We want a third arm for people who do assembly and care work: a soft fabric robotic arm, worn at the waist, that holds and carries things while both hands are busy. It's for our own user studies and a few partner labs, so about ten a year. It has to take 1.6 kg, typically a bottle about 70 mm across, dry or damp, and hold it at least 450 mm in front of the belly while the wearer walks. I'd like it to raise that load by 200 mm straight ahead, and to bend round by at least 120 degrees to either side. The wearer steers it by hand, and a helper should be able to do it from a phone.

People will stand close to it, so whatever swings about must be soft enough to bump into. If the power goes or someone hits stop, it must not drop what it holds, but you must be able to let go by hand without power. Everything worn, battery included, stays under 2 kg. Our lab packs are 11.1 V; plan on 15 W at most and an hour and a half of work per charge. Our test wearer is 296 mm wide and 200 mm deep at the waist, so fit that, with some room to let it out.

Price it as a mid-range research tool: cost counts, but not before it works. Our workshop cuts sheet and welds coated cloth, with two technicians. There's no budget for hard production tooling; blocks and small moulds that we make ourselves are fine.

## Design

## What the bottle asks of the arm

The payload weighs 1.6 × 9.81 = 15.7 N. For walking I add 30 %: 20.4 N. The arm I arrive at holds it 543 mm ahead of the belly, 538 mm from the lift's pivot. That is 8.5 N m, or about 9.0 with the arm's own weight, and 11.7 on a walk. Raising it by 200 mm takes over 20 degrees of lift.

Lift, bend and grip are three separate motions. The wearer watches the arm, so it needs no position sensors.

## Making cloth move and carry

| Choice | Option | Verdict |
|---|---|---|
| Drive | Cords from a winch at the hip | 120 degrees on a 48 mm lever takes 101 mm of stroke each way, and something must still hold the cloth out |
| | **Air in the cloth** | Structure and drive in one; little that is hard swings |
| Carrying | Trunk as a bare cantilever | 15.7 × 0.44 × 1.3 = 9.0 N m at the first fold, which buckles at 9.7; and it can't lift |
| | **An inflatable stay above the trunk** | Carries and lifts |
| Air rooms | Moulded elastomer | Large moulds for ten a year |
| | **Flat-cut coated cloth, welded** | Laser and simple pads |
| Valves | One three-way valve per bladder | Without power it vents the bladders, or joins them to each other |
| | **Two shut valves per bladder** | Without power it holds |

Working pressure is 90 kPa, with relief at 100.

## A trunk that bends both ways

Two bladders lie back to back. Each has a flat held wall in the middle plane and a bulging free wall. The held walls don't stretch, so they are the hinge. At each of five folds the free wall has spare cloth that creases inward; filling one bladder bends the trunk toward the other.

A fold's section is a half ellipse, 59 mm high and 48 mm deep: 2,220 mm², centred 20.4 mm from the wall. With 90 kPa in one bladder and 25 in the other, it gives 0.065 × 2,220 × 20.4 = 2.9 N m.

Two folds lie under the stay. They are 16 mm long and turn 15 degrees, so the stay stays nearly in line with them. The three beyond are 35 mm long and turn 40 each. At 40 degrees the crowns, 49.5 mm out, close by 34.6 mm, so 35 is about the least length. Together the five give 150 degrees each way.

## Lifting with a shortening stay

The lift bladder is two flat sheets, welded into three cushions that shorten as they swell. It runs from an anchor 73 mm above the lift's pivot to an eye on the trunk. From 6 degrees down to 18 up, the stay goes from 240 to 211 mm. Each cushion has 55.5 mm of cloth, so they shorten by about 18 %.

Sewn to the belt, the root would have to buckle at every lift. Instead its cushions are sleeved on a bar that hangs on two 4 mm pins.

| Motion | Needs | Has |
|---|---|---|
| Lift, at the top | 9.0 N m at rest, 11.7 walking | 166 N (estimate) × 73 mm = 12.1 N m |
| Swing, raised 18 degrees | 15.7 × sin 18° × 0.44 = 2.1 N m at rest, 2.8 walking | 2.9 N m, falling as a fold comes taut |
| Grip, damp bottle | 2 × 20.4 N a side × 39 mm = 1.6 N m | 1.05 N m, short until the folds are deeper |

## Holding a damp bottle

The gripper is a third bladder of the same build, which curls at two folds toward its held wall. With both at 90 degrees, 78 mm is clear between the pads, so a 70 mm bottle fits. Each fold gives 0.09 × 1,047 × 13.7 = 1.29 N m, less 0.11 for its return spring; I rate it at 1.05, or 27 N on each side. With friction of 0.5, a damp bottle holds to 27 N. A friction grip should have twice the walking load, 41 N. So the grip folds must be about a quarter deeper, as torque grows with depth squared, and the gripper gets bulkier. How they then fit round the 42 mm middle cushion has to be worked out.

Two leaves of 0.10 mm stainless strip, rolled 50 degrees backward, open the vented curl. From there to 105 degrees shut is 2.7 rad over 31.4 mm: a strain of 0.43 %, or 830 MPa, which calls for hard-rolled spring strip.

## Seams that work in peel

The free wall pulls at its seam with pressure times half the room's height. At the widest place, in the grip folds, that is 0.09 × 37 = 3.3 N/mm; a seam bears 6. A proof at 150 kPa reaches 5.6, only 7 % below that; peel samples must first show that it does no harm. So every seam is at least 5 mm wide, no air room is stitched, and every cross joint is a lap.

## What each piece is made of

| Pieces | Material | Process, and what it asks |
|---|---|---|
| Cushions, folds | Coated nylon, 0.5 mm | Laser-cut flat, lapped or creased on pads; a sealed end is a panel of its own |
| Held walls, lift sheets, root patches | Same | Laser-cut; walls have the warp along the arm |
| Stiffener, knuckles; root bar, battens | ABS, 8 mm; 5 mm | Laser-cut; knuckles slot in on tabs |
| Leaves | Stainless 301, 0.10 mm | Laser-cut, edges stoned, rolled |
| Grip pads | Natural rubber, 2 mm | Laser-cut |
| Base pad, batten hood | Polyurethane foam | Small shut moulds |
| Waist panel, straps, pad keepers | Nylon cloth, webbing | Cut, sewn |
| Padding, shoulder pad, battery bed | Foam | Cut from sheet |
| Box; corner blocks | Acrylic, 3 mm; 10 mm | Laser-cut finger joints; blocks tapped |
| Strap lugs | Stainless 304, 1.9 mm | Laser-cut, blackened |
| Manifold | Aluminium 6061 | Milled from bar; one bore per bladder |
| Control board | FR4 | Etched, two layers |

## The box at the hip

Pump, valves, battery and board sit in a 200 × 82 × 130 mm box, hung from a shoulder strap so that the belt carries only the arm. Joystick and grip button are on the lid; a radio module links the phone.

Eight normally shut valves fill and vent four bladders. Each bladder also has a relief valve with a button that vents it by hand. The latching stop button cuts pump and valves, and the air stays in.

The pump takes 11.1 W, four valves at once 2.2 and the electronics 1.1: 14.4 W. On a full pack that would be 1.3 A × 12.6 V = 16.4 W. So the controller reads the pack's voltage and cuts the pump's duty as it rises, to 85 % at 12.6 V: (0.85 + 0.3) × 12.6 = 14.5 W. The 2.2 Ah pack holds 24.4 Wh.

The main bought parts are the pump, valves, fittings, battery, charger, controls, buckles and cable ties.

## Four tubes and no wires on the arm

Four 4 × 2.5 mm tubes leave the box in a spiral wrap. Two go to the root cushions and one to the lift bladder. The fourth runs under the trunk to the gripper, held by two ties, with enough length for the straight arm.

## Building and mending it

1. Lap the held walls, weld on the root patches, then add the free walls and close each bladder with its outer seam.
2. Add the leaves and pads to the gripper. Lay the trunk bladders back to back, set the gripper on the trunk's tip, tie them all together and weld the trunk's margins.
3. Slide in the root bar, cement its knuckles, and proof the arm at 150 kPa off the body.
4. Hang the arm on its pins, clip them, tie in the lift bladder, and cement the foam hood onto its front batten.
5. Cement the box empty and fit pump, valves, battery and board through the top. Four screws open it again.

Unclipping two pins, cutting the stay's tie at the belt and pulling the tubes frees the arm for repair.

## Against the brief

| Target | Verdict |
|---|---|
| 1.6 kg at 450 mm | 543 mm by geometry; lift at rest has 12.1 against 9.0 N m by estimate; to be tested |
| Same, walking | 12.1 against 11.7 N m: 3 % spare, of which the batten's 5 g hood takes only 0.01 N m, less what the stitched margins and deeper grip folds add in weight; to be tested first, with these on the arm; if it falls short, the lift bladder must be wider |
| Raise by 200 mm | 227 mm by geometry; sag under load to be tested |
| 120 degrees each way | Folds allow 150. Raised and walking, 2.9 against 2.8 N m leaves almost nothing for taut cloth: the torque left at 120 degrees has to be worked out, then tested loaded |
| 70 mm bottle, damp | Fits in 78 mm, but a sure grip is missed: 27 N against 20.4 by calculation, short of 41; friction to be tested |
| Soft where it swings | Missed until bump tests are passed: the lift bladder's front batten, a 128 mm bar of ABS, moves with the trunk. Bare, its edges would strike people, so it and the tie heads beside it lie under a hood of foam, 4.4 mm thick at its thinnest, and open below and ahead of the ties. The tests have to show whether that is thick enough. At the belt the ABS root bar and rear batten tilt too, and their bare edges must be covered. The rest beyond the root is cloth, rubber, foam, thin steel leaves, soft air ports and ties |
| Holds without power, hand release | Hand release met by the relief buttons; the shut valves hold the air, with leakage to be tested |
| Under 2 kg | The pieces add up to about 1.9 kg, with little to spare for the wider margins, deeper grip folds and edge covers, whose weight has to be worked out; to be weighed |
| 15 W, 1.5 hours | By the parts' ratings 14.4 W at 11.1 V, and 14.5 on a full pack with the pump throttled; its draw at 90 kPa has to be measured, and its duty cut if that is higher. 24.4 / 15 = 1.6 hours on a new pack; an aged one's has to be worked out, and both tested |
| Waist 296 × 200 mm | Met once let out: as drawn, the padding leaves 186 mm of depth, and each strap has about 60 mm of spare webbing |
| Steering by hand or phone | Joystick, button and radio are there; the controller's program and the phone's app have yet to be written and tested |
| Mid-range cost | Not costed; parts and workshop hours have to be priced before the ten are built |
| No hard tooling | Met: the cloth needs only welding pads, and the foam small moulds |

These weak spots stay open. Whether the studies can bear the first four has to be asked of the buyer:

- **Twist:** only cloth resists it. With the payload out to the side, I expect the gripper to roll by 12 to 18 degrees.
- **Sag:** the payload puts 15.7 × 0.29 = 4.6 N m on the first fold beyond the stay. It should wrinkle from about 3, well before it buckles at 9.7. How far the load then drops has to be set against the 27 mm of spare lift.
- **Shared air:** the swing folds get the same torque, not the same angle, so a push moves bend from one to another.
- **Speed:** the trunk takes about 5 litres of free air from flat, at least half a minute at the pump's 10 L/min.
- **Peel seams:** the arm is vented after use to spare them. That can't rule out a burst, with 6 against 3.7 N/mm at relief. So safety in a burst is missed. Stitches outside each weld must hold the cloth if it peels; their pitch and the wider margins have to be worked out, and a sample burst to prove them.

## Seams that could burst, a bottle that could slip, edges still bare

The model that follows doesn't yet have the stitches, the deeper grip folds or the covers on the root bar and rear batten. All three hold up its release.

design.py (build123d, millimetres) builds the pieces and their assembly, and ends with product, the parts list, where each made piece names the folder of its shop programs. Its other words: bodies: what moves as one, the first standing still; joins: how the copies of a body hold; joints: a tree, each at 0 in the pose drawn; springs: their two ends; cables: drawn only; order: each copy with the way it comes from, and how far; show: about six seconds of the product at work; stands: false if it is held, hung or bolted down; slings: cloth or cord fast to two bodies; yearly: how many are made in a year; spec: the ratings, loads, sizes and flows of such a product; drives: what moves each axis; tools: tool points with their payload. Part 1 of 3:

FILE: design.py
"""Waist-worn inflatable fabric arm: two trunk bladders, a lift bladder and a gripper, with the control box that fills them."""

import math
from collections import namedtuple

from build123d import *


ON_BASE = (Align.CENTER, Align.CENTER, Align.MIN)
UNDER_BASE = (Align.CENTER, Align.CENTER, Align.MAX)
RIGHT, LEFT = 1, -1  # the wearer's

# ---------------------------------------------------------------- bladders
# A bladder has a flat held wall and a free wall that bulges. In its pieces x runs to the tip, y up, and z from the held wall outward.
# Each folded sleeve is welded up from flat-cut cushions and folds, on pads that back its laps
# Layers from the middle plane: held wall, fold, cushion. Every joint is a lap, and no seam steps over more than one ply at a time.
# A strip of 0.1 mm hot-melt TPU film in each seam fills these steps under the press's silicone pad, and has no thickness of its own
CLOTH = 0.5  # nylon with a TPU coat on both faces; it bears 20 N/mm, and a seam 6 N/mm in peel
SEAM = 5
LAP = 5  # a cushion's mouth lies this far on the cuff of its fold
JOGGLE_TURN = 30  # a length of held wall runs on through its fold and under the cuff, then climbs onto the next length and laps it
JOGGLE = [(JOGGLE_TURN, 2 * CLOTH), CLOTH * (3 * math.cos(math.radians(JOGGLE_TURN)) - 2) / math.sin(math.radians(JOGGLE_TURN)), (-JOGGLE_TURN, CLOTH)]
TRUNK_Z = 173
TIE_HOLE, EAR_RADIUS, EAR_FOOT = 3.4, 4.5, 22
INLET_BORE, INLET_FLANGE, INLET_LAND = 6, (18, 1), 20  # an inlet's flange is welded under a flat land, inside the bladder

# Fold: length along the held wall, its turn toward the free wall, half height and bulge of its mouths, half height with the seam, length of its cuffs,
# the turn at which its cloth lies smooth, the bulge over which its spare length eases in, its creases as rows (share of the length, half height, bulge, point),
# and the shares at which its gores lap. Point: 1 is an ellipse, 2 a lens.
Fold = namedtuple("Fold", "length turn half bulge edge cuff smooth ease pleats laps", defaults=((),))
TRUNK_MOUTH, TRUNK_EDGE = (30, 48), 38  # the bulge is half the trunk's width
# Swing fold: length, turn as drawn, range to each side, and ease.
# The two under the lift bladder are short, so that the stay stays nearly in line with them. The three beyond it give most of the 150 degrees.
Swing = namedtuple("Swing", "length turn range ease")
LONG, SHORT = Swing(35, 24, 40, 12), Swing(16, 12, 15, 20)
# No fold's cloth is stretched. A swing fold is cut flat as one gore, as for a mitred elbow: as long as the fold at its seams, and longer at its crown.
# Fully open it is a plain cylinder; at any less it creases inward. Shut, open and straight folds are the same gore, as it lies at the drawn turn.
# With its ease a gore comes taut from the seams outward, and the air centres the fold: 22 N m/rad in a short one and 5 in a long one at 90 and 55 kPa
# The root fold has two gores and a grip fold four. Each is drawn as one skin
GORE_SPARE = 2  # degrees beyond the range
twin_pleats = lambda *rows: sorted({*rows, *((1 - share, *sizes) for share, *sizes in rows)})
swing_fold = lambda swing, way, cuff, *rows: Fold(swing.length, way * swing.turn, *TRUNK_MOUTH, TRUNK_EDGE, cuff, -swing.range - GORE_SPARE, swing.ease, twin_pleats(*rows))
STRAIGHT_FOLD = swing_fold(LONG, 0, 6, (0.05, 29.5, 47, 1), (0.19, 29, 36, 0.95), (0.34, 29.5, 47, 1), (0.5, 29.5, 48, 1))
SHUT_FOLD = swing_fold(LONG, 1, 6, (0.24, 29, 32.5, 0.95), (0.5, 29.5, 48, 1))
OPEN_FOLD = swing_fold(LONG, -1, 15.5, (0.1, 29.5, 47.5, 1), (0.24, 29.5, 41, 1), (0.38, 29.5, 47.5, 1))
SHORT_SHUT_FOLD = swing_fold(SHORT, 1, 10.5, (0.5, 29, 35, 0.95))
SHORT_OPEN_FOLD = swing_fold(SHORT, -1, 10.5, (0.25, 29.5, 47.5, 1), (0.5, 29.5, 44.5, 1))
OPPOSITE = [(SHUT_FOLD, OPEN_FOLD), (SHORT_SHUT_FOLD, SHORT_OPEN_FOLD)]  # in the right bladder and in the left one
ROOT_RADIUS, GRIP_RADIUS, GRIP_RANGE = 56, 20, (10, 105)  # the root fold's throat is 12 mm long, and has room for its one lap
ROOT_FOLD = Fold(ROOT_RADIUS * math.pi / 2, 90, *TRUNK_MOUTH, TRUNK_EDGE, 6, 90, 0, twin_pleats((0.2, 31, 48, 1), (0.5, 29, 47.5, 1)), laps=(0.5,))
GRIP_FOLD = Fold(GRIP_RADIUS * math.pi / 2, -90, 22, 31, 43, 6, -GRIP_RANGE[1] - GORE_SPARE, 0, twin_pleats((0.06, 22, 30, 1), (0.3, 37, 40, 0.6), (0.5, 32, 37, 0.8)), laps=(0.3, 0.5, 0.7))

# Cushion: length, rise from mouth to mouth, the folds before and after it (None: a sealed end), its air room as rows (x, y, half height, bulge, point),
# ears (x, y) with a tie hole, corners (x, y, width of the foot) that stick out, the place of its inlet, larger eyes for the stay,
# whether a new length of held wall begins under it, and the x at which its flat-cut panels lap on the crown.
# No flat cloth takes a dome: a sealed end is a panel of its own, lapped over the crown from corner to corner, and the seam lies flat with no pleat in it.
# A panel then takes its shape with about 5 % of give on the bias. Each cushion is drawn as one skin
Cushion = namedtuple("Cushion", "length rise before after rows ears corners inlet eyes new_wall laps", defaults=((), (), None, (), False, ()))
# The right bladder ends short. The gripper takes its place, tied back to back with the left one, which bears 1.3 N m at 25 kPa and has 0.85 with the payload
TIP_RISE, GRIPPER_START = -6, 40
TIP_EARS, GRIPPER_EARS = [(26, 37), (26, -39)], [(47, 31), (47, -40), (62, 31), (62, -41)]
RIGHT_TIP = Cushion(GRIPPER_START - 1, 0, STRAIGHT_FOLD, None, [(12, 0, 30, 48.5, 1), (20, 0, 30, 47, 1), (27, 0, 29, 36, 1.05), (31, 0, 29, 16, 1.35), (33, 0, 29, 2, 1.6)], ears=TIP_EARS, laps=(21,))
ROOT = Cushion(76, 0, None, ROOT_FOLD, [(6, 0, 32, 2, 1.7), (12, 0, 32, 22, 1.4), (23, 0, 32, 43, 1.05), (34, 0, 31, 48, 1), (48, 0, 31, 48.5, 1), (62, 0, 32, 48.5, 1)], inlet=(36, 0), laps=(23,))
TRUNK = [
    Cushion(22, 0, ROOT_FOLD, SHORT_SHUT_FOLD, [(11, 0, 30.5, 48.5, 1)]),
    Cushion(36, 0, SHORT_SHUT_FOLD, SHORT_SHUT_FOLD, [(13, 0, 32, 49, 1), (23, 0, 32, 49, 1)], ears=[(18, 43), (18, -43)], new_wall=True),
    Cushion(76, -9, SHORT_SHUT_FOLD, SHUT_FOLD, [(14, 0, 32, 49, 1), (36, -4, 32, 50, 0.9), (58, -9, 32, 49, 1)], ears=[(26, -44)], eyes=[(65, 36)], corners=[(48, -55, 20)], new_wall=True),
    Cushion(39, -2, SHUT_FOLD, SHUT_FOLD, [(13, 0, 31.5, 49, 1), (26, -2, 31.5, 49, 1)], ears=[(26, 42), (26, -46)], new_wall=True),
    Cushion(68, -35, SHUT_FOLD, STRAIGHT_FOLD, [(14, 0, 32, 49, 1), (26, -4, 31, 49, 0.95), (37, -13, 30, 48, 0.9), (48, -25, 30, 48, 0.95), (57, -33, 30.5, 48.5, 1)],
            ears=[(33, -56), (57, 11), (57, -77)], corners=[(10, 49, 20)], new_wall=True),
    Cushion(76, TIP_RISE, STRAIGHT_FOLD, None, [(14, 0, 30, 48.5, 1), (28, -2, 28, 47, 1), (46, -4, 27, 43, 1), (58, -6, 27, 32, 1.1), (66, -6, 27, 15, 1.4), (70, -6, 27, 2, 1.6)],
            ears=TIP_EARS + GRIPPER_EARS, corners=[(73, 78, 16)], laps=(48,)),
]
GRIPPER = [
    Cushion(70, -13, None, GRIP_FOLD, [(6, 2, 26, 2, 1.6), (10, 2, 26, 14, 1.5), (17, 2, 26, 26, 1.15), (26, 2, 27, 31, 1), (39, 5, 33, 33, 1.15), (47, 2, 32, 33, 1.1), (53, -4, 29, 33, 1.05), (59, -11, 24, 32, 1)],
            ears=[(x - GRIPPER_START, y - TIP_RISE) for x, y in GRIPPER_EARS], corners=[(55, 69, 20), (54, -70, 22)], inlet=(32, 3), laps=(19, 45)),
    Cushion(42, -10, GRIP_FOLD, GRIP_FOLD, [(13, -1, 26, 33, 1), (21, -5, 28, 34, 0.95), (29, -9, 26, 33, 1)], ears=[(16, 39), (16, -42), (27, 30), (27, -49)], new_wall=True, laps=(21,)),
    Cushion(54, 4, GRIP_FOLD, None, [(14, 7, 26, 33, 1), (24, 12, 25, 34, 0.95), (36, 12, 23, 29, 1), (44, 10, 20, 16, 1.3), (48, 9, 19, 2, 1.6)], ears=[(15, 44), (15, -34)], corners=[(51, -32, 26), (51, 39, 20)], laps=(20, 37)),
]
# Two leaves of stainless spring strip, cemented inside the curl, open the gripper when it is vented. Each is rolled backward, so that it pushes with 0.04 N m when open
# and 0.11 when shut, at a strain of 0.43 %. The strip is hard-rolled, EN 10151 +C1700. Its edges are rounded and lie inside the cloth's, and the pads cover its ends
LEAF, LEAF_SET, LEAF_INSET, LEAF_END, LEAF_TIP, LEAF_CORNER = 0.1, 50, 3, 20, 48, 8

# Lift bladder: two flat sheets, welded into a chain of cushions between two battens. x runs to the front from its rear edge, z up.
# Along the stay each cushion has the same length of cloth everywhere: it bulges in the middle, and its side seams go wavy. Vented, all of it pulls out flat.
LIFT_CUSHIONS, LIFT_CLOTH, LIFT_CHORD, LIFT_WIDTH, LIFT_TAB = 3, 55.5, 52, 128, 11  # the chord is as drawn; a tab lies on each batten
LIFT_PITCH, LIFT_WAVE = LIFT_CHORD + SEAM, 0.65  # the wave's height, as a share of the bulge's
LIFT_SPAN = LIFT_CUSHIONS * LIFT_PITCH - SEAM + 2 * LIFT_TAB
LIFT_DUCT, LIFT_INLET_AHEAD = 3, 5
BATTEN_NOSE, BATTEN_TIP, BATTEN_THICK = 10, 18, 5  # spreads the pull of a tie over the width, and is swept back to clear the panel
BATTEN_SLOT, BATTEN_SLOT_OUT = (5, 12), 4  # for the tie; how far it reaches beyond the cloth
STITCH_HOLE, STITCH_PITCH, STITCHES, STITCHES_IN = 1.5, 8, 7, 4  # each side of the slot, and in from the cloth's edge
HOOD_FOAM, HOOD_PLAY, HOOD_ROOM = 5, 0.5, (32, 28, 16)  # over the front batten; its room for the ties: length ahead of the cloth, width, and height above the batten's underside
STAY_Z, STAY_CUSHION = 109, 2  # height of its rear anchor above the trunk; the cushion with its front anchor
ANCHOR_HOLE, EYE_HOLE, EYE_RADIUS, EYE_FOOT = 8.5, 9, 10, 22

# Cable ties, drawn shut: clear length and width of the loop
TIE_WIDTH, TIE_THICK, TIE_SEAT = 2.5, 1, 0.6  # seat: drawn up, a tie lies this far off the middle of its hole
EAR_TIE = (EAR_RADIUS - TIE_SEAT, 4 * CLOTH)
TUBE_TIE, TIE_TAIL = (9, 5), 32  # two ties also carry the gripper's tube; that at the wrist keeps its tail
TUBE_EARS = {(1, TRUNK[1].ears[1]): "Tube tie-1", (len(TRUNK) - 1, GRIPPER_EARS[1]): "Wrist tube tie-1"}
# The stay pulls 125 N with the payload. It can't pull more than the trunk's air pushes back, 445 N at the relief pressure: its ties hold 534 N, a batten then has 22 MPa, and the stiffener 34.
STAY_TIE_WIDTH, STAY_TIE_THICK, STAY_TIE_SEAT = 7.6, 1.5, 1.8  # seat: from the middle of its hole to the inside of its loop
ANCHOR_TIE, EYE_TIE, FRONT_TIE, EYE_TIE_SEAT = (15, 11), (12, 11), (10, 9), 2.3

# Red friction pads
BASE_PAD_D, BASE_PAD_LENGTH, BASE_PAD_FOOT, BASE_PAD_LEAN, BASE_PAD_TILT, BASE_PAD_ROLL = 20, 74, (43, -8, 48), 24, 30, -15
PALM_PAD, PALM_PAD_AT = (22, 72), (58, -32)
# The moving links have pads of black rubber, glued and tied. With 27 N on each side, a dry bottle holds to 49 N and a damp one to 27; the payload asks 20 on a walk
MIDDLE_PAD, FINGER_PAD, GRIP_PAD_THICK = (10, 33), (9, 30), 2  # from x to x
PAD_TIE = (EAR_TIE[0], GRIP_PAD_THICK + LEAF + 2 * CLOTH)  # its head and cut end lie behind the ear, away from what is held

# ---------------------------------------------------------------- belt
WAIST_WIDTH, WAIST_DEPTH, WAIST_RADIUS = 296, 200, 80
PANEL_THICK, PANEL_LOW, PANEL_HIGH = 1, 45, 158
TONGUE_LOW = -43  # the tongue lies behind the root
FRONT_FLAT, SIDE_FLAT = WAIST_WIDTH - 2 * WAIST_RADIUS, WAIST_DEPTH - 2 * WAIST_RADIUS
TONGUE_MARGIN, PADDING_THICK = 4, 5
# With the payload the stiffener has 10 MPa at the anchor's holes and 6 in its legs, and bows 0.8 mm
STIFFENER_THICK, STIFFENER_WIDTH, STIFFENER_LOW, STIFFENER_HIGH, STIFFENER_RADIUS = 8, 116, -14, 138, 34
STIFFENER_WINDOW, STIFFENER_WINDOW_Z = (62, 86, 28), 39
# The root cushions are sleeved on a bar, which hangs from the stiffener on two pins: no air room has to buckle for the arm to lift
ROOT_BAR, ROOT_BAR_THICK, ROOT_BAR_NOTCH = (2 * (ROOT_RADIUS + ROOT.length), 2 * TRUNK_EDGE), 5, (118, 50, 42)
ROOT_BAR_HOLE, ROOT_BAR_HOLES = 14, [(side * x, y) for side in (-1, 1) for x in (96, 120) for y in (-26, 26)]
SLEEVE_WIDTH = ROOT.length - ROOT_FOLD.cuff
SLEEVE_PATH = [TRUNK_EDGE - 1, (-180, ROOT_BAR_THICK / 2), 2 * TRUNK_EDGE, (-180, ROOT_BAR_THICK / 2), TRUNK_EDGE - 1]
HINGE_Z, HINGE_X, HINGE_PLAY = 36, 44, 0.5  # the pins' height above the trunk; the middle of a fixed knuckle; its gap to the moving one outside it
KNUCKLE_REACH, KNUCKLE_RADIUS, KNUCKLE_HOLE, KNUCKLE_DROP = 6, 5, 4.1, 29  # its shoulder runs this far down from the pin
KNUCKLE_TAB, KNUCKLE_TAB_DROP, TAB_PLAY = 10, 21, (0.5, 0.2)  # play across the sheet, whose thickness scatters, and along the cut
PIN_D, PIN_LENGTH, PIN_HEAD = 4, 20, (6, 1.5)
PIN_GRIP, CLIP = 2 * STIFFENER_THICK + 2 * HINGE_PLAY, (3.2, 7, 0.6)  # DIN 6799: groove, outside, thickness
ROOT_STANDS = 2 * KNUCKLE_REACH - PANEL_THICK + ROOT_BAR_THICK + CLOTH
WEBBING, WEBBING_THICK, BAR_D = 38, 1.5, 4
WAIST_STRAP_Z = (PANEL_LOW + 22, PANEL_HIGH - 22)
BUCKLE_SPAN, STRAP_TAIL = 60, 35  # degrees of spare webbing round the back, to let the belt out

# ---------------------------------------------------------------- control box
# In the box x runs from its front to its rear, y away from the hip and z up from its underside. All that is inside it
BOX_LENGTH, BOX_WIDTH, BOX_HEIGHT, SHEET = 200, 82, 130, 3
BOX_HANGS_AT, BOX_ROLL = (-183, 0, TRUNK_Z + 20), 33  # the middle of its upper front edge
WALL_HEIGHT, FINGER, FINGER_PLAY = BOX_HEIGHT - SHEET, 18, 0.5
LONG_FINGERS, SHORT_FINGERS, UPRIGHT_FINGERS = (35, 100, 165), (-24, 24), (25, 65, 105)
VENTS, VENT_PITCH, VENT_SIZE, VENT_Z = 24, 6, (3, 24), 96
M3_HOLE, M4_HOLE = 3.4, 4.5
BLOCK = 10
BLOCKS = [(BOX_LENGTH / 2 + i * (BOX_LENGTH / 2 - SHEET - BLOCK / 2), j * (BOX_WIDTH / 2 - SHEET - BLOCK / 2)) for i in (-1, 1) for j in (-1, 1)]
FEET = [(x, y) for x in (16, BOX_LENGTH - 16) for y in (-28, 28)]
LUG_THICK, LUG_WIDTH, LUG_EYE, LUG_EYE_Z, LUG_SCREWS = 1.9, 32, 10, 138, [(-9, 116), (9, 116)]
LUG_PLAY = 1  # the lid is notched this far clear of each lug
# Panel controls: thread, pitch and its length; the nut across flats, and its height
JOYSTICK_BUSH, BUTTON_BUSH, STOP_BUSH, SWITCH_BUSH = (22, 1, 10, 26, 3), (7, 0.75, 6, 10, 2), (16, 1, 10, 19, 3), (6, 0.75, 6, 8, 2)
JOYSTICK_AT, JOYSTICK_HOLE, BUTTON_AT, BUTTON_HOLE = (45, 14), 22.5, (76, 14), 7.5
STOP_AT, STOP_HOLE, SWITCH_AT, SWITCH_HOLE, JACK_AT, JACK_HOLE, RADIO_AT = (0, 17), 16.5, (16, 84), 6.5, (-19, 30), 8.5, (-14, 84)

# Manifold: x across the box, y up, z from the front wall to the valve face. One bore a bladder, fed from a gallery through its fill valve.
MANIFOLD_WIDTH, MANIFOLD_HEIGHT, MANIFOLD_THICK, MANIFOLD_Z = 57.15, 58, 18, 32  # 2 1/4 x 3/4 inch bar
CHANNELS = (-18, -6, 6, 18)
BORE_Z, BORE_D, GALLERY_D, PORT_D, PORT_DEPTH = 7, 4.2, 5, 1.6, 5
VALVE, VALVE_PORTS, VALVE_SCREWS, VALVE_THREAD = (8, 24, 12), 3.5, 9, 5
FILL_Y, VENT_Y, OUTLET_Y, RELIEF_Y = 14, 42, 21, 45  # each bore has its own relief valve, whose button is reached from outside
GALLERY_Y, GALLERY_DEPTH, BORE_DEPTH, EXHAUST = FILL_Y - VALVE_PORTS, 48.5, 41.5, (2.381, 1.5)
MANIFOLD_SCREWS, MANIFOLD_THREAD = [(-24, 34), (24, 34)], 6
FITTING_LENGTH, FITTING_GRIP, FITTING_SLOT = 14, 11, (48, 12)

PUMP_AT, PUMP_FOOT, PUMP_HOLES, PUMP_HEAD, PUMP_BARBS = (105, 17), (96, 36, 2), [(x, y) for x in (-43, 43) for y in (-13, 13)], 34, (6.5, 26)
MOUNT_D, MOUNT_HEIGHT, MOUNT_THREAD = 8, 13, 4.6
BATTERY, BATTERY_AT, BED_THICK, BATTERY_STRAPS, BATTERY_STRAP_WIDTH = (105, 24, 34), (105, -19), 3, (80, 130), 12
CHARGER, CHARGER_AT, CHARGER_SCREWS, CHARGER_SOCKETS, CHARGER_THREAD = (26, 44, 12), (14, 34), [(0, -16), (0, 16)], (-6, 6), 6.5
BOARD, BOARD_RADIUS, BOARD_X, STANDOFF = (124, 68, 1.6), 2, 105, 60
CONTROLLER_AT, USB_Z, USB_WINDOW = (6, -4), 6, (16, 14)
BOARD_HOLES = [(x, y) for x in (-57, 57) for y in (-29.5, 29.5)]
VENT_SOCKETS, FILL_SOCKETS, SENSORS = [[(x, y) for y in CHANNELS] for x in (-57, -49, -18)]
SOCKETS = {"stop": (-38, -28), "joystick": (-36, 28), "button": (-21, 28.5), "pump": (56, 17), "switch": (56, 5), "charger": (56, -4.3), "battery": (55, -14), "radio": (38, -28)}

# ---------------------------------------------------------------- shoulder strap
STRAP_LEAN, STRAP_RISE, SHOULDER, CHEST = 39, 465, (70, 62), (20, 150)  # turn and radius over the shoulder and on the chest
PAD_WIDTH, PAD_THICK, KEEPER_WIDTH, KEEPER_INSET = 50, 5, 16, 12
SLIDER_RISE, SLIDER_BEND, SLIDER_RAIL = 160, 45, 4  # on the wearer's back; it lets the strap out by 100 mm, and takes it in by 100
WIRE, HOOK_SPAN, HOOK_WIDTH, HOOK_LEAN, GATE_THICK, RING_RADIUS = 4, 23, 12, 10, 0.6, 24

# ---------------------------------------------------------------- air tubes
TUBE_D, TUBE_BORE, WRAP_D, WRAP_WALL, WRAP_PITCH, WRAP_GAP = 4, 2.5, 14.6, 1, 18, 1.4
BARB_Z, BARB_REACH, BARB_GRIP = 4.5, 10, 6  # an elbow's barb lies along x, an inlet's along z
WRAP_COURSE = [(-93, -55, 11), (-57, -66, 8), (-16, -78, 9), (24, -90, 17), (54, -102, 38), (77, -113, 74), (88, -123, 116), (85, -130, 152), (78, -134, 171), (62, -137, 178)]


# ================================================================ shapes of cloth
def arc_end(length, turn):
    """The frame at the end of a held wall that turns by so many degrees toward z."""
    if not turn:
        return Pos(length, 0, 0)
    radius = length / math.radians(turn)
    return Pos(0, 0, radius) * Rot(0, -turn, 0) * Pos(0, 0, -radius)


def eased(rows, count):
    """Rows at even steps, on curves through the given ones that never overshoot them."""
    steps = [math.hypot(b[0] - a[0], max(abs(v - u) for u, v in zip(a[1:], b[1:]))) for a, b in zip(rows, rows[1:])]
    rates = [[(v - u) / h for u, v in zip(a, b)] for a, b, h in zip(rows, rows[1:], steps)]
    slopes = [rates[0], *([2 * p * q / (p + q) if p * q > 0 else 0 for p, q in zip(a, b)] for a, b in zip(rates, rates[1:])), rates[-1]]
    out = []
    for i in range(count):
        s, k = i * sum(steps) / (count - 1), 0
        while k < len(steps) - 1 and s > steps[k]:
            s, k = s - steps[k], k + 1
        t, h = s / steps[k], steps[k]
        out.append([(1 + 2 * t) * (1 - t) ** 2 * a + t * (1 - t) ** 2 * h * p + t * t * (3 - 2 * t) * b + t * t * (t - 1) * h * q for a, b, p, q in zip(rows[k], rows[k + 1], slopes[k], slopes[k + 1])])
    return out


def arch(x, y, half, bulge, point, base, feet, skin=0.0):
    """The free wall's curve across the bladder, skin further out. feet: the height of its two ends."""
    on = lambda t: Vector(x, y + half * math.cos(t), base + bulge * round(math.sin(t), 9) ** point)
    spots = []
    for k in range(13):
        t = k * math.pi / 12
        heading = (on(min(t + 0.02, math.pi)) - on(max(t - 0.02, 0))).normalized()
        spots.append(on(t) + Vector(0, heading.Z, -heading.Y) * skin)
    for end in (0, -1):
        spots[end] = Vector(x, spots[end].Y, feet)
    return Edge.make_spline(spots, parameters=list(range(13)))


def joined(curve, *corners):
    """Straight edges from a curve's end through the corners."""
    spots = [curve @ 1, *map(Vector, corners)]
    return [Edge.make_line(a, b) for a, b in zip(spots, spots[1:])]


def dee(x, y, half, bulge, point, base, skin=0.0):
    """An arch, shut below its base."""
    curve = arch(x, y, half, bulge, point, base, base, skin)
    return Wire([curve, *joined(curve, *((x, (curve @ end).Y, base - 2) for end in (1, 0)), curve @ 0)])


def sleeve(wires, runs):
    """A loft through the wires that runs on straight at each end, by that end's vector."""
    faces = list(Shell.make_loft(wires).faces())
    for wire, run in zip((wires[0], wires[-1]), map(Vector, runs)):
        faces += [Face(Pos(run) * wire), *(Face.extrude(edge, run) for edge in wire.edges() if run.length)]
    return Solid(Shell(faces)).fix()


def dome(rows, base, skin=0.0, mouths=(0, 0)):
    """An air room through rows, or with skin its outside. mouths: how far each end runs on straight; 0 is a sealed end."""
    count = min(max(round((rows[-1][0] - rows[0][0]) / 4), 9 if all(mouths) else 18), 22)
    wires = [dee(x, y, half, bulge, point, base, skin) for x, y, half, bulge, point in eased(rows, count)]
    return sleeve(wires, [(-(mouths[0] or skin), 0, 0), (mouths[1] or skin, 0, 0)])


def room_rows(c):
    """A cushion's rows, from the lap at one mouth to that at the other."""
    first = [(LAP, 0, c.before.half - CLOTH, c.before.bulge, 1)] if c.before else []
    last = [(c.length - LAP, c.rise, c.after.half - CLOTH, c.after.bulge, 1)] if c.after else []
    return [*first, *c.rows, *last]


def cushion_dome(c, skin=0.0, past=0.0):
    return dome(room_rows(c), CLOTH, CLOTH + skin, [(LAP + past) * bool(fold) for fold in (c.before, c.after)])


def crown(c):
    """Height of an inlet's land."""
    return 4 * CLOTH + max(row[3] for row in c.rows)


def wall_start(c):
    """Where the held wall begins under a cushion."""
    return c.before.cuff + ribbon_frames(JOGGLE)[-1].position.X if c.new_wall else 0


def mouths_of(c):
    """The folds at a cushion's ends, each with the middle of its mouth, and how far in the cushion's seam rides a ply higher: on the cuff, and on the held wall's lap."""
    ends = [(c.before, (0, 0), c.new_wall), (c.after, (c.length, c.rise), False)]
    return [(fold, at, wall_start(c) + LAP if lapped else fold.cuff) for fold, at, lapped in ends if fold]


def left_of(c):
    """The left bladder's folds are open where the right one's are shut."""
    return c._replace(**{end: opened for end in ("before", "after") for shut, opened in OPPOSITE if getattr(c, end) == shut})


def longest_cuff(fold):
    """The left and the right bladder have the same gores, with room for the cuffs of both."""
    return next((opened for shut, opened in OPPOSITE if fold == shut), fold).cuff if fold else 0


def seam_rows(c):
    """The margin as rows (x, y, half height). It lies a full seam from the air room, measured square to its foot, and is as wide as a fold where it laps one."""
    feet, margin, mouths = eased(room_rows(c), 60), 2 * CLOTH + SEAM, mouths_of(left_of(c))
    start, end = mouths[0][2] if c.before else feet[0][0], c.length - mouths[-1][2] if c.after else feet[-1][0]
    steps = max(math.ceil((end - start) / 4), 1)

    def reach(x, way):
        beside_room = [way * y + half + math.sqrt(margin**2 - (x - at) ** 2) for at, y, half, *_ in feet if abs(x - at) < margin]
        beside_folds = [way * y + fold.edge - max(abs(x - at) - lapped, 0) for fold, (at, y), lapped in mouths]
        return round(max(*beside_room, *beside_folds), 1)

    rows = [(x, (reach(x, 1) - reach(x, -1)) / 2, (reach(x, 1) + reach(x, -1)) / 2) for x in (start + (end - start) * k / steps for k in range(steps + 1))]
    return [(0, *((0, c.before.edge) if c.before else rows[0][1:])), *rows, (c.length, *((c.rise, c.after.edge) if c.after else rows[-1][1:]))]


def seam_outline(c, past=0.0):
    """A cushion's welded margin with its ears, eyes and corners. past: it runs on beyond its mouths."""
    rows = seam_rows(c)
    rows = [*[(-past, *rows[0][1:])] * bool(past and c.before), *rows, *[(c.length + past, *rows[-1][1:])] * bool(past and c.after)]

    def rim(x, share):
        a, b = next((a, b) for a, b in zip(rows, rows[1:]) if x <= b[0])
        t = (x - a[0]) / (b[0] - a[0])
        return x, (1 - t) * (a[1] + share * a[2]) + t * (b[1] + share * b[2])

    with BuildSketch() as outline:
        Polygon(*[(x, y - half) for x, y, half in rows], *[(x, y + half) for x, y, half in reversed(rows)], align=None)
        for x, y, foot, radius in [*((x, y, EAR_FOOT, EAR_RADIUS) for x, y in c.ears), *((x, y, EYE_FOOT, EYE_RADIUS) for x, y in c.eyes), *((x, y, foot, 2.5) for x, y, foot in c.corners)]:
            way, near, far = math.copysign(1, y - rim(x, 0)[1]), max(x - foot / 2, 0), min(x + foot / 2, c.length)
            corners = [rim(near, way), rim(near, 0), rim(far, 0), rim(far, way), (x + 0.8 * radius, y + way * 0.6 * radius), (x - 0.8 * radius, y + way * 0.6 * radius)]
            Polygon(*corners[:: int(way)], align=None)
            with Locations((x, y)):
                Circle(radius)
        for at, diameter in [*((at, TIE_HOLE) for at in c.ears), *((at, EYE_HOLE) for at in c.eyes)]:
            with Locations(at):
                Circle(diameter / 2, mode=Mode.SUBTRACT)
    return outline.sketch


def cuff_steps(c, seam):
    """The parts of a cushion's seam that climb onto the cuffs of its folds and the lap of its held wall."""
    return [face for fold, at, lapped in mouths_of(c) for face in (seam & Pos(at) * Face(Wire.make_rect(2 * (lapped + CLOTH), 2 * fold.edge))).faces()]


def cushion(c):
    """The free wall between two folds, with its seam."""
    outside, room, seam = cushion_dome(c, CLOTH), cushion_dome(c, past=1), seam_outline(c)
    steps = cuff_steps(c, seam)
    with BuildPart() as flange:
        extrude(Pos(0, 0, CLOTH) * seam, amount=CLOTH, dir=(0, 0, 1))
        for step in steps:
            extrude(Pos(0, 0, 2 * CLOTH) * step, amount=CLOTH, dir=(0, 0, 1))
    with BuildPart() as skin:
        add(outside)
        if c.inlet:
            with Locations((*c.inlet, 0)):
                Cylinder(INLET_LAND / 2 + CLOTH, crown(c), align=ON_BASE)
        split(bisect_by=Plane.XY.offset(1.5 * CLOTH))
        add(flange.part)
        for fold, at, lapped in mouths_of(c):
            with Locations(at):
                Box(2 * lapped, 2 * (fold.edge - CLOTH), 2 * CLOTH, align=ON_BASE, mode=Mode.SUBTRACT)
        add(room, mode=Mode.SUBTRACT)
        if c.inlet:
            with Locations((*c.inlet, 0)):
                Cylinder(INLET_LAND / 2, crown(c) - CLOTH, align=ON_BASE, mode=Mode.SUBTRACT)
                Cylinder(INLET_BORE / 2, 2 * crown(c), align=ON_BASE, mode=Mode.SUBTRACT)
    return skin.part


def mirrored(piece):
    """The left bladder's piece, from the right one's."""
    with BuildPart() as left:
        add(piece.mirror(Plane.XZ))
    return left.part


def outline_between(c, start, end):
    """A cushion's outline from one x to another."""
    seam = seam_outline(c)
    with BuildSketch() as outline:
        add(seam)
        with Locations((start, 0)):
            Rectangle(end - start, 6 * TRUNK_EDGE, align=(Align.MIN, Align.CENTER), mode=Mode.INTERSECT)
    return outline.sketch


def plate(outline, thickness):
    """A flat piece, cut from sheet."""
    with BuildPart() as piece:
        extrude(outline, amount=thickness, dir=(0, 0, 1))
    return piece.part


def fold_datum(fold):
    """Where a fold's own coordinates lie, from its first mouth: halfway along it, but at that mouth in the root's square corner."""
    return Location() if fold == ROOT_FOLD else arc_end(fold.length / 2, fold.turn / 2)


def fold_stations(fold):
    """Frame, half height, bulge and point of a fold's sections."""
    mouth, run = (fold.half - CLOTH, fold.bulge, 1), fold.length + 20 * abs(math.radians(fold.turn))
    rows = eased([(0, *mouth), *((share * run, *rest) for share, *rest in fold.pleats), (run, *mouth)], 37 if abs(fold.turn) < 90 else 35)
    return [(fold_datum(fold).inverse() * arc_end(fold.length * s / run, fold.turn * s / run), *rest) for s, *rest in rows]


def fold_body(fold, section, cuff):
    """A loft through a fold's sections, and a straight cuff at each end."""
    stations = fold_stations(fold)
    wires = [place * section(*sizes) for place, *sizes in stations]
    return sleeve(wires, [Plane(stations[end][0]).x_dir * way * cuff for end, way in ((0, -1), (-1, 1))])


def gore_length(fold, bulge):
    """A swing fold's length of cloth at that distance from the held wall."""
    return fold.length - math.radians(fold.smooth) * (bulge**2 / (2 * fold.ease) if bulge < fold.ease else bulge - fold.ease / 2)


def cuff_frames(fold):
    """A fold's two mouths, x pointing out of each."""
    stations = fold_stations(fold)
    return [stations[0][0] * Rot(0, 0, 180), stations[-1][0]]


def fold_skin(fold):
    """The creased free wall. Its seams lie on the held wall; its cuffs are trimmed square to its own axes."""

    def section(half, bulge, point):
        inner, outer = arch(0, 0, half, bulge, point, CLOTH, CLOTH), arch(0, 0, half, bulge, point, CLOTH, 2 * CLOTH, CLOTH)
        low, high = [[(0, way * (fold.edge + 1), z) for z in (CLOTH, 2 * CLOTH)] for way in (-1, 1)]
        return Wire([inner, *joined(inner, *low, outer @ 1), outer, *(Edge.make_line(a, b) for a, b in zip([outer @ 0, *high[::-1]], [*high[::-1], inner @ 0]))])

    body, mouths = fold_body(fold, section, fold.cuff + fold.bulge * 0.6 * (fold != ROOT_FOLD)), cuff_frames(fold)
    foot, seam, top = [(mouths[1] * Pos(fold.cuff, 0, z)).position for z in (CLOTH, 2 * CLOTH, fold.bulge + 2 * CLOTH)]
    reach = 2 * fold.length if fold == ROOT_FOLD else top.X if fold == GRIP_FOLD else min(foot.X, seam.X)
    with BuildPart() as skin:
        add(body)
        Box(2 * reach, 2 * (fold.edge - CLOTH), 6 * fold.edge, mode=Mode.INTERSECT)
        if fold == GRIP_FOLD:
            split(bisect_by=Plane.XY.offset(seam.Z))
    return skin.part


def ribbon_frames(path):
    """The frame at the start of each stretch of a path, and at its end. A stretch is a length, or (degrees toward z, radius)."""
    frames = [Location()]
    for step in path:
        frames.append(frames[-1] * (arc_end(abs(math.radians(step[0])) * step[1], step[0]) if isinstance(step, tuple) else Pos(step, 0, 0)))
    return frames


def ribbon_section(path, thickness):
    """The edge view of a strip whose underside follows the path."""
    frames, sides = ribbon_frames(path), []
    for z in (0, thickness):
        at = lambda frame: (frame * Pos(0, 0, z)).position
        sides += [Edge.make_three_point_arc(at(a), at(a * ribbon_frames([(step[0] / 2, step[1])])[1]), at(b)) if isinstance(step, tuple) else Edge.make_line(at(a), at(b)) for step, a, b in zip(path, frames, frames[1:])]
    ends = [Edge.make_line(frame.position, (frame * Pos(0, 0, thickness)).position) for frame in (frames[0], frames[-1])]
    return Face(Wire.combine([*sides, *ends])[0])


def ribbon(path, width, thickness):
    with BuildPart() as strip:
        extrude(ribbon_section(path, thickness), amount=width / 2, dir=(0, 1, 0), both=True)
    return strip.part


# A band is cut flat, and lies along a bladder. Each stretch of it is a flat outline under a cushion, and the path that it takes from that cushion's far mouth.
Stretch = namedtuple("Stretch", "cushion outline path")


def through(fold, inside=0):
    """A fold's stretch of path, for a band that lies so far inside its curl."""
    return (fold.turn, fold.length / abs(math.radians(fold.turn)) - inside) if fold.turn else fold.length


def held_wall(*cushions):
    """One length of held wall. It doesn't stretch, so it is the hinge of its folds, and it takes no set."""
    paths = [[through(c.after)] if c.after else [] for c in cushions]
    paths[-1] += [cushions[-1].after.cuff, *JOGGLE, LAP] if cushions[-1].after else []
    return [Stretch(c, outline_between(c, wall_start(c), c.length), path) for c, path in zip(cushions, paths)]


def leaf_end(c, mouth, way):
    """It narrows from a mouth of the cushion toward its middle."""
    x, y = mouth[0] + way * LEAF_END, min(eased(room_rows(c), 40), key=lambda row: abs(row[0] - mouth[0] - way * LEAF_END))[1]
    corners = [(mouth[0], mouth[1] + side * (GRIP_FOLD.edge - LEAF_INSET)) for side in (way, -way)] + [(x, round(y) + side * LEAF_TIP / 2) for side in (-way, way)]
    with BuildSketch() as outline:
        Polygon(*corners, align=None)
        fillet(outline.vertices().group_by(Axis.X)[-1 if way > 0 else 0], LEAF_CORNER)
    return outline.sketch


def leaf(k):
    """The leaf of the gripper's first or second fold."""
    before, after = GRIPPER[k : k + 2]
    return [Stretch(before, leaf_end(before, (before.length, before.rise), -1), [through(GRIP_FOLD, LEAF)]), Stretch(after, leaf_end(after, (0, 0), 1), [])]


def band(stretches, thickness=CLOTH, inset=CLOTH):
    """inset: how much narrower it is in a fold, on each side."""
    frame, parts = Location(), []
    for c, outline, path in stretches:
        parts.append(frame * plate(outline, thickness))
        if path:
            mouth = frame * Pos(c.length, c.rise)
            parts.append(mouth * ribbon(path, 2 * (c.after.edge - inset), thickness))
            frame = mouth * ribbon_frames(path)[-1]
    with BuildPart() as sheet:
        add(parts)
    return sheet.part


# The cushions on each length of held wall
TRUNK_WALLS = {"root wall": [ROOT, TRUNK[0]], "wall B": [TRUNK[1]], "wall C": [TRUNK[2]], "wall D": [TRUNK[3]], "wall E": TRUNK[4:]}


def trunk_wall(name, side):
    return held_wall(*((RIGHT_TIP if c == TRUNK[-1] else c) if side == RIGHT else left_of(c) for c in TRUNK_WALLS[name]))


def lift_line(share):
    """Points along one cushion of the lift bladder, at a share of the way from its middle to a side seam. Their line is as long as the flat cloth."""
    mix, height = math.pi / 2 * share**3, LIFT_CLOTH - LIFT_CHORD
    shape = lambda u: math.cos(mix) * 4 * u * (1 - u) + LIFT_WAVE * math.sin(mix) * math.sin(2 * math.pi * u) * math.sin(math.pi * u)
    for _ in range(6):
        spots = [Vector(LIFT_CHORD * k / 16, share * (LIFT_WIDTH / 2 - SEAM), height * shape(k / 16)) for k in range(17)]
        height *= math.sqrt((LIFT_CLOTH - LIFT_CHORD) / (Edge.make_spline(spots).length - LIFT_CHORD))
    return spots


LIFT_CENTRES = [LIFT_TAB + LIFT_CHORD / 2 + k * LIFT_PITCH for k in range(LIFT_CUSHIONS)]
LIFT_INLET = (LIFT_CENTRES[-1] + LIFT_INLET_AHEAD, 0)
LIFT_CROWN = 2 * CLOTH + round(max(p.Z for p in lift_line(0)), 1)
LIFT_DEPTH = LIFT_CROWN + CLOTH


def lift_body(skin=0.0, past=0.0):
    """All that lies under the lift bladder's top sheet, or with skin under its outer face. past: it runs on beyond the sheet's edges."""
    wires = []
    for k in range(-8, 9):
        spots = lift_line(math.sin(k * math.pi / 16))
        bows = [Pos(x - LIFT_CHORD / 2, 0, skin) * Edge.make_spline(spots, parameters=list(range(len(spots)))) for x in LIFT_CENTRES]
        corners = [(x, spots[0].Y, z) for x, z in ((LIFT_SPAN + past, skin), (LIFT_SPAN + past, skin - LIFT_DEPTH), (-past, skin - LIFT_DEPTH), (-past, skin))]
        wires.append(Wire([*bows, *(Edge.make_line(a @ 1, b @ 0) for a, b in zip(bows, bows[1:])), *joined(bows[-1], *corners, bows[0] @ 0)]))
    return sleeve(wires, [(0, way * (SEAM + past), 0) for way in (-1, 1)])


def lift_duct(skin=0.0):
    """It passes through the welds between the cushions."""
    return Solid.make_cylinder(LIFT_DUCT + skin, LIFT_CENTRES[-1] - LIFT_CENTRES[0], Plane.YZ.offset(LIFT_CENTRES[0]).rotated((-90, 0, 0)))


def lift_skin(inlet):
    outside, room = [lift_body(CLOTH), lift_duct(CLOTH)], [lift_body(past=1), lift_duct()]
    with BuildPart() as skin:
        add(outside)
        if inlet:
            with Locations(LIFT_INLET):
                Cylinder(INLET_LAND / 2 + CLOTH, LIFT_CROWN, align=ON_BASE)
        for solid in room:
            add(solid, mode=Mode.SUBTRACT)
        if inlet:
            with Locations(LIFT_INLET):
                Cylinder(INLET_LAND / 2, LIFT_CROWN - CLOTH, align=ON_BASE, mode=Mode.SUBTRACT)
                Cylinder(INLET_BORE / 2, 2 * LIFT_CROWN, align=ON_BASE, mode=Mode.SUBTRACT)
    return skin.part


# ================================================================ where things stand
FLIP = Rot(180, 0, 0)  # from the right bladder to the left
ARM = Plane((0, -ROOT_STANDS - ROOT_RADIUS, TRUNK_Z), x_dir=(0, -1, 0), z_dir=(-1, 0, 0)).location
BELT = Plane((0, 0, TRUNK_Z), x_dir=(-1, 0, 0), z_dir=(0, 1, 0)).location


def chain(first, cushions):
    """The frames of a bladder's cushions, and of the folds between them."""
    frames, folds = [first], []
    for c in cushions[:-1]:
        folds.append(frames[-1] * Pos(c.length, c.rise, 0))
        frames.append(folds[-1] * arc_end(c.after.length, c.after.turn))
    return frames, folds


def spot(frame, *xyz):
    return (frame * Pos(*xyz)).position


def way(frame, *xyz):
    return (spot(frame, *xyz) - frame.position).normalized()


TRUNK_AT, SWING_AT = chain(ARM, TRUNK)
GRIPPER_AT, GRIP_AT = chain(TRUNK_AT[-1] * Pos(GRIPPER_START, TIP_RISE, 0), GRIPPER)
ROOT_FOLD_AT = [frame * arc_end(ROOT_FOLD.length, ROOT_FOLD.turn).inverse() for frame in (ARM, ARM * FLIP)]
ROOT_AT = [frame * Pos(-ROOT.length, 0, 0) for frame in ROOT_FOLD_AT]
EARS = [(k, ear) for k, c in enumerate(TRUNK) for ear in c.ears if (k, ear) not in TUBE_EARS]
PAD_EARS = [(k, ear) for k in (1, 2) for ear in GRIPPER[k].ears]
LEAVES_AT = [frame * Pos(0, 0, -LEAF) for frame in GRIPPER_AT[:2]]
GRIP_PADS_AT = [frame * Pos(*at, -LEAF - GRIP_PAD_THICK) for frame, at in zip(GRIPPER_AT, (PALM_PAD_AT, (0, 0), (0, 0)))]
EYE_AT = TRUNK_AT[STAY_CUSHION] * Pos(*TRUNK[STAY_CUSHION].eyes[0], 0)


def tie_at(frame, x, y, upward):
    """A tie's loop across the arm, from the hole at x, y."""
    return frame * Plane((x, y + upward * (TIE_THICK / 2 + TIE_SEAT), 0), x_dir=(0, upward, 0), z_dir=(upward, 0, 0)).location


def ear_tie_at(k, ear):
    return tie_at(TRUNK_AT[k], *ear, 1 if ear[1] > 0 else -1)


EAR_TIES_AT = [ear_tie_at(k, ear) for k, ear in EARS]
PAD_TIES_AT = [tie_at(GRIPPER_AT[k] * Pos(0, 0, 2 * CLOTH - PAD_TIE[1] / 2), *ear, 1 if ear[1] > 0 else -1) for k, ear in PAD_EARS]
TUBE_TIES_AT = [ear_tie_at(k, ear) for k, ear in TUBE_EARS]
PANEL_ANCHOR_AT = BELT * Plane((0, STAY_Z, PANEL_THICK + STIFFENER_THICK), x_dir=(0, 0, -1), z_dir=(0, 1, 0)).location
STAY_REAR, STAY_FRONT = spot(PANEL_ANCHOR_AT, ANCHOR_TIE[0], 0, 0), EYE_AT.position
STAY_WAY = (STAY_FRONT - STAY_REAR).normalized()
STAY = Plane(STAY_REAR, x_dir=STAY_WAY, z_dir=(Vector(0, 0, 1) - STAY_WAY * STAY_WAY.Z)).location
STAY_LENGTH, REAR_BITE = (STAY_FRONT - STAY_REAR).length, 2  # how far the rear tie reaches past its anchor
EYE_TIE_AT = STAY * Pos(STAY_LENGTH - EYE_TIE_SEAT, 0, 0) * Rot(0, 0, 180)
LIFT_START = STAY_LENGTH - EYE_TIE_SEAT - EYE_TIE[0] - FRONT_TIE[0] - BATTEN_SLOT_OUT - LIFT_SPAN
LIFT_AT = STAY * Pos(LIFT_START, 0, BATTEN_THICK / 2 + CLOTH)
BATTENS_AT = [LIFT_AT * Pos(x, 0, -CLOTH - BATTEN_THICK) * Rot(0, 0, turn) for x, turn in ((0, 0), (LIFT_SPAN, 180))]
REAR_TIE = (LIFT_START - BATTEN_SLOT_OUT + REAR_BITE, FRONT_TIE[1])
REAR_TIE_AT, FRONT_TIE_AT = [STAY * Pos(x, 0, 0) * Rot(90, 0, 0) for x in (-REAR_BITE, LIFT_START + LIFT_SPAN + BATTEN_SLOT_OUT)]
INLETS_AT = [*(frame * Pos(*ROOT.inlet, crown(ROOT)) for frame in ROOT_AT), LIFT_AT * Pos(*LIFT_INLET, LIFT_CROWN), GRIPPER_AT[0] * Pos(*GRIPPER[0].inlet, crown(GRIPPER[0]))]
BASE_PAD_ON_TIP = FLIP * Pos(BASE_PAD_FOOT[0], -BASE_PAD_FOOT[1], BASE_PAD_FOOT[2]) * Rot(0, 0, BASE_PAD_LEAN - 90) * Rot(0, BASE_PAD_TILT, 0) * Rot(BASE_PAD_ROLL, 0, 0)

PANEL_PATH = [SIDE_FLAT, (90, WAIST_RADIUS), FRONT_FLAT, (90, WAIST_RADIUS), SIDE_FLAT]
PANEL_START = Pos(-FRONT_FLAT / 2, (PANEL_LOW + PANEL_HIGH) / 2, 0) * ribbon_frames(PANEL_PATH)[2].inverse()
WAIST_STRAP_PATH = [SIDE_FLAT, (90, WAIST_RADIUS + WEBBING_THICK), (FRONT_FLAT - BUCKLE_SPAN) / 2, (-180, BAR_D / 2), (FRONT_FLAT - BUCKLE_SPAN) / 2, (-STRAP_TAIL, WAIST_RADIUS + WEBBING_THICK + BAR_D), 10]
WAIST_STRAPS_AT = [BELT * Pos(0, z, 0) * Rot(0, 0, turn) * Plane((WAIST_WIDTH / 2 + WEBBING_THICK, 0, WAIST_RADIUS), x_dir=(0, 0, 1), z_dir=(-1, 0, 0)).location for z in WAIST_STRAP_Z for turn in (0, 180)]
BUCKLES_AT = [BELT * Pos(0, z, WAIST_DEPTH + WEBBING_THICK + BAR_D / 2) for z in WAIST_STRAP_Z]
ANCHOR_HOLES = [(side * (ANCHOR_TIE[1] / 2 + STAY_TIE_SEAT), STAY_Z) for side in (-1, 1)]
HINGE = BELT * Pos(0, HINGE_Z, PANEL_THICK - KNUCKLE_REACH)
MOVING_X = HINGE_X + STIFFENER_THICK + HINGE_PLAY
FIXED_KNUCKLES_AT, MOVING_KNUCKLES_AT = [[HINGE * Pos(side * x, 0, 0) * Rot(0, turn, 0) * Pos(0, 0, -STIFFENER_THICK / 2) for side in (-1, 1)] for x, turn in ((HINGE_X, 90), (MOVING_X, -90))]
PINS_AT = [HINGE * Rot(0, side * 90, 0) * Pos(0, 0, HINGE_X - STIFFENER_THICK / 2 + PIN_GRIP) for side in (-1, 1)]
CLIPS_AT = [pin * Pos(0, 0, -PIN_GRIP - CLIP[2]) for pin in PINS_AT]

BOX = Pos(BOX_HANGS_AT) * Rot(0, BOX_ROLL, 0) * Rot(0, 0, 90) * Pos(0, 0, -BOX_HEIGHT)
FRONT_AT, REAR_AT = BOX * Plane.YZ.location, BOX * Pos(BOX_LENGTH - SHEET, 0, 0) * Plane.YZ.location
SIDES_AT = [BOX * Pos(0, y, 0) * Plane.XZ.location for y in (BOX_WIDTH / 2, SHEET - BOX_WIDTH / 2)]
FLOOR_TOP, LID_TOP = BOX * Pos(0, 0, SHEET), BOX * Pos(0, 0, BOX_HEIGHT)
ENDS_OUT = [FRONT_AT * Rot(0, 180, 0), REAR_AT * Pos(0, 0, SHEET)]  # the outer faces, z outward
LUG_BOLTS_AT = [end * Pos(*at, LUG_THICK) for end in ENDS_OUT for at in LUG_SCREWS]
MANIFOLD_AT = FRONT_AT * Pos(0, MANIFOLD_Z, SHEET)
VALVES_AT = [MANIFOLD_AT * Pos(x, y, MANIFOLD_THICK) for y in (FILL_Y, VENT_Y) for x in CHANNELS]
OUTLETS_AT = [MANIFOLD_AT * Pos(x, OUTLET_Y, 0) * FLIP for x in CHANNELS]
TAPPINGS_AT = [MANIFOLD_AT * Plane((x, MANIFOLD_HEIGHT, BORE_Z), x_dir=(0, 0, 1), z_dir=(0, 1, 0)).location for x in CHANNELS]
RELIEF_AT, CHECK_AT = [MANIFOLD_AT * Plane((x, 0, BORE_Z), x_dir=(0, 0, 1), z_dir=(0, -1, 0)).location for x in (CHANNELS[0], CHANNELS[-1])]
RELIEFS_AT = [RELIEF_AT, *(MANIFOLD_AT * Pos(x, RELIEF_Y, 0) * FLIP for x in CHANNELS)]
CHARGER_PLACE = REAR_AT * Pos(*CHARGER_AT, 0) * Rot(0, 180, 0)
PLUG_AT = MANIFOLD_AT * Pos(MANIFOLD_WIDTH / 2, GALLERY_Y, BORE_Z) * Rot(0, 90, 0)
PUMP_PLACE = FLOOR_TOP * Pos(*PUMP_AT, MOUNT_HEIGHT)
MOUNTS = [(PUMP_AT[0] + x, PUMP_AT[1] + y) for x, y in PUMP_HOLES]

INTAKE_AT, DELIVERY_AT = [PUMP_PLACE * Pos(-38, side * PUMP_BARBS[0], PUMP_BARBS[1]) * Rot(0, -90, 0) for side in (-1, 1)]
POSTS = [(BOARD_X + x, y) for x, y in BOARD_HOLES]
BOARD_AT = FLOOR_TOP * Pos(BOARD_X, 0, STANDOFF)
STRAP_SLOTS = [(x, BATTERY_AT[1] + side * (BATTERY[1] + TIE_THICK) / 2) for x in BATTERY_STRAPS for side in (-1, 1)]

# A hook stands in each lug's eye, a ring in each hook, and the strap runs from ring to ring over the left shoulder.
HOOK_BITE = (LUG_EYE - WIRE) / 2 - 0.15
HOOKS_AT = [Pos(spot(end, 0, LUG_EYE_Z, LUG_THICK / 2)) * Rot(0, HOOK_LEAN - 90, 0) * Pos(HOOK_BITE, 0, 0) for end in ENDS_OUT]
RINGS_AT = [hook * Pos(HOOK_SPAN + RING_RADIUS - WIRE, 0, 0) * Rot(0, STRAP_LEAN - HOOK_LEAN, 0) * Rot(-90, 0, 0) for hook in HOOKS_AT]
LOOP_RADIUS = BAR_D / 2 + WEBBING_THICK
SLOPE = ((BOX_LENGTH + LUG_THICK) / 2 + LOOP_RADIUS - SHOULDER[1] * math.sin(math.radians(SHOULDER[0])) - CHEST[1] * (1 - math.sin(math.radians(SHOULDER[0])))) / math.cos(math.radians(SHOULDER[0]))
FALL = STRAP_RISE - ribbon_frames([SHOULDER, SLOPE, CHEST])[-1].position.Z
STRAP_END = [(195, LOOP_RADIUS), 13, (-15, 10), 30]  # round the ring's bar, and back to be bar-tacked
OVER_SHOULDER = [SLOPE, (2 * SHOULDER[0], SHOULDER[1]), SLOPE]
# At the rear ring the strap comes back up its own inner face, through the slider, round its middle bar, and is bar-tacked there.
RETURN = ribbon_frames(STRAP_END[:-1])[-1].position
SLIDER_SLOPE, OUTER_WRAP = BAR_D + RETURN.Z, BAR_D / 2 + RETURN.Z
SLIDER_PITCH = SLIDER_SLOPE / math.sin(math.radians(SLIDER_BEND))
OVER_SLIDER = [(-SLIDER_BEND, BAR_D / 2), SLIDER_SLOPE, (2 * SLIDER_BEND, OUTER_WRAP), SLIDER_SLOPE, (-SLIDER_BEND, BAR_D / 2)]
SLIDER_END = [SLIDER_RISE - SLIDER_PITCH + RETURN.X, (SLIDER_BEND, OUTER_WRAP), SLIDER_SLOPE, (-180, BAR_D / 2), 4.4, (-SLIDER_BEND, 3), STRAP_END[-1]]
TO_SLIDER = [*STRAP_END[::-1], FALL, CHEST, *OVER_SHOULDER, CHEST, FALL - SLIDER_RISE - SLIDER_PITCH]
STRAP_PATH = [*TO_SLIDER, *OVER_SLIDER, SLIDER_RISE - SLIDER_PITCH, *STRAP_END[:-1], *SLIDER_END]
STRAP_AT = RINGS_AT[0] * Pos(0, 0, -LOOP_RADIUS) * ribbon_frames(STRAP_PATH)[len(STRAP_END)].inverse()
SLIDER_AT = STRAP_AT * ribbon_frames(TO_SLIDER)[-1] * Pos(SLIDER_PITCH, 0, -BAR_D / 2)
PAD_PATH = [SLOPE, (2 * SHOULDER[0], SHOULDER[1] - WEBBING_THICK), SLOPE]
SLOPES_AT = [STRAP_AT * ribbon_frames(STRAP_PATH)[len(STRAP_END) + k] for k in (2, 4)]
KEEPER_RADIUS = (WEBBING_THICK + PAD_THICK) / 2 + PANEL_THICK
KEEPER_PATH = [PAD_WIDTH / 2 - 2, (180, KEEPER_RADIUS), PAD_WIDTH, (180, KEEPER_RADIUS), PAD_WIDTH / 2 - 2]
KEEPERS_AT = [slope * Pos(x, 0, -PANEL_THICK) * Rot(0, 0, 90) * Pos(-PAD_WIDTH / 2, 0, 0) * ribbon_frames(KEEPER_PATH)[2].inverse() for slope in SLOPES_AT for x in (KEEPER_INSET, SLOPE - KEEPER_INSET)]

WRAP_PATH = Edge.make_spline([Vector(p) for p in WRAP_COURSE])


def along_wrap(length):
    """The wrap's frame that far along it, z along it."""
    heading = WRAP_PATH % (length / WRAP_PATH.length)
    return Plane(WRAP_PATH @ (length / WRAP_PATH.length), x_dir=Vector(0, 1, 0).cross(heading), z_dir=heading).location


LETTERS = "ABCDEF"
LINKS = ["frame", *(f"trunk {letter}" for letter in LETTERS)]
STAY_LINK = LINKS[STAY_CUSHION + 1]

TUBE_TIED = [(LINKS[k + 1], spot(at, TUBE_TIE[0] - TUBE_TIE[1] / 2, 0, 0), way(TRUNK_AT[k], 1, 0, 0)) for (k, _), at in zip(TUBE_EARS, TUBE_TIES_AT)]
# Between its two ties the gripper's tube follows the trunk, and is long enough for the straight arm.
# To each inlet: the fitting that its tube leaves, its angle and play in the wrap, and its way before and after the wrap
AIR_LINES = [
    (1, 45, 0, [(-210, -40, 122), (-178, -42, 120), (-150, -42, 104), (-136, -47, 78), (-122, -54, 42)], [(48, -136, 174), (42, -135, 155), (26, -124, 128), (-14, -100, 118), (-66, -96, 130), (-94, -100, 160)]),
    (0, 135, 0, [(-200, -50, 113), (-168, -62, 96), (-173, -64, 56), (-179, -60, 24), (-157, -57, 4), (-122, -56, 5)], [(48, -141, 171), (42, -146, 151), (43, -128, 104), (55, -112, 67), (84, -100, 64), (114, -94, 87), (125, -94, 120), (113, -98, 156)]),
    (3, 315, 0.8, [(-226, -44, 146), (-185, -52, 146), (-150, -56, 122), (-124, -52, 90), (-113, -48, 46)], [(47, -147, 186), *((STAY_LINK, spot(INLETS_AT[2], *at)) for at in ((24, 74, -38), (47, 56, -16), (34, 35, 12), (12, 12, 26)))]),
    (2, 225, 1.2, [(-218, -48, 134), (-182, -62, 128), (-156, -56, 104), (-163, -50, 72), (-168, -50, 38), (-140, -48, 16)],
     [(47, -146, 170), (36, -146, 152), (33, -132, 133), (29, -112, 123), (13, -104, 122), TUBE_TIED[0], (LINKS[3], (-46, -268, 109)), (LINKS[4], (-85, -314, 91)), (LINKS[5], (-130, -334, 81)), (LINKS[5], (-187, -339, 80)), TUBE_TIED[1],
      *((LINKS[6], spot(GRIPPER_AT[0], *at)) for at in ((28, -46, 14), (38, -36, 46), (40, -10, 64)))]),
]


def course(*stops):
    """Body, point and direction along a tube or lead. A body left out is the frame; a direction left out is that between the neighbours."""
    stops = [stop if isinstance(stop, (tuple, list)) and isinstance(stop[0], str) else ("frame", stop) for stop in stops]
    at = [Vector(stop[1]) for stop in stops]
    ahead = [(b - a).normalized() for a, b in zip(at, at[1:])]
    mean = [ahead[0], *((a + b).normalized() for a, b in zip(ahead, ahead[1:])), ahead[-1]]
    return [[stop[0], p, Vector(stop[2]) if len(stop) > 2 else m] for stop, p, m in zip(stops, at, mean)]


def leave(frame, *xyz, toward=(0, 0, 1), body="frame"):
    return (body, spot(frame, *xyz), way(frame, *toward))


def air_course(k):
    """From a fitting on the box, through the wrap, in which the four tubes twist half a turn, to a bladder's inlet."""
    outlet, angle, play, before, after = AIR_LINES[k]
    wrapped = [leave(along_wrap(WRAP_PATH.length * n / 18) * Rot(0, 0, angle + 10 * (18 - n)), WRAP_D / 2 - WRAP_WALL - TUBE_D / 2 - play, 0, 0) for n in range(19)]
    inlet = leave(INLETS_AT[k], 0, 0, BARB_REACH, toward=(0, 0, -1), body=(LINKS[1], LINKS[1], STAY_LINK, LINKS[-1])[k])
    return course(leave(OUTLETS_AT[outlet], 0, 0, FITTING_LENGTH), *before, *wrapped, *after, inlet)


# ================================================================ bladder pieces
def make_root_cushion():
    return cushion(ROOT)


def make_cushion_a():
    return cushion(TRUNK[0])


def make_cushion_b():
    return cushion(TRUNK[1])


def make_right_cushion_c():
    return cushion(TRUNK[2])


def make_left_cushion_c():
    return mirrored(cushion(left_of(TRUNK[2])))


def make_right_cushion_d():
    return cushion(TRUNK[3])


def make_left_cushion_d():
    return mirrored(cushion(left_of(TRUNK[3])))


def make_right_cushion_e():
    return cushion(TRUNK[4])


def make_left_cushion_e():
    return mirrored(cushion(left_of(TRUNK[4])))


def make_right_cushion_f():
    return cushion(RIGHT_TIP)
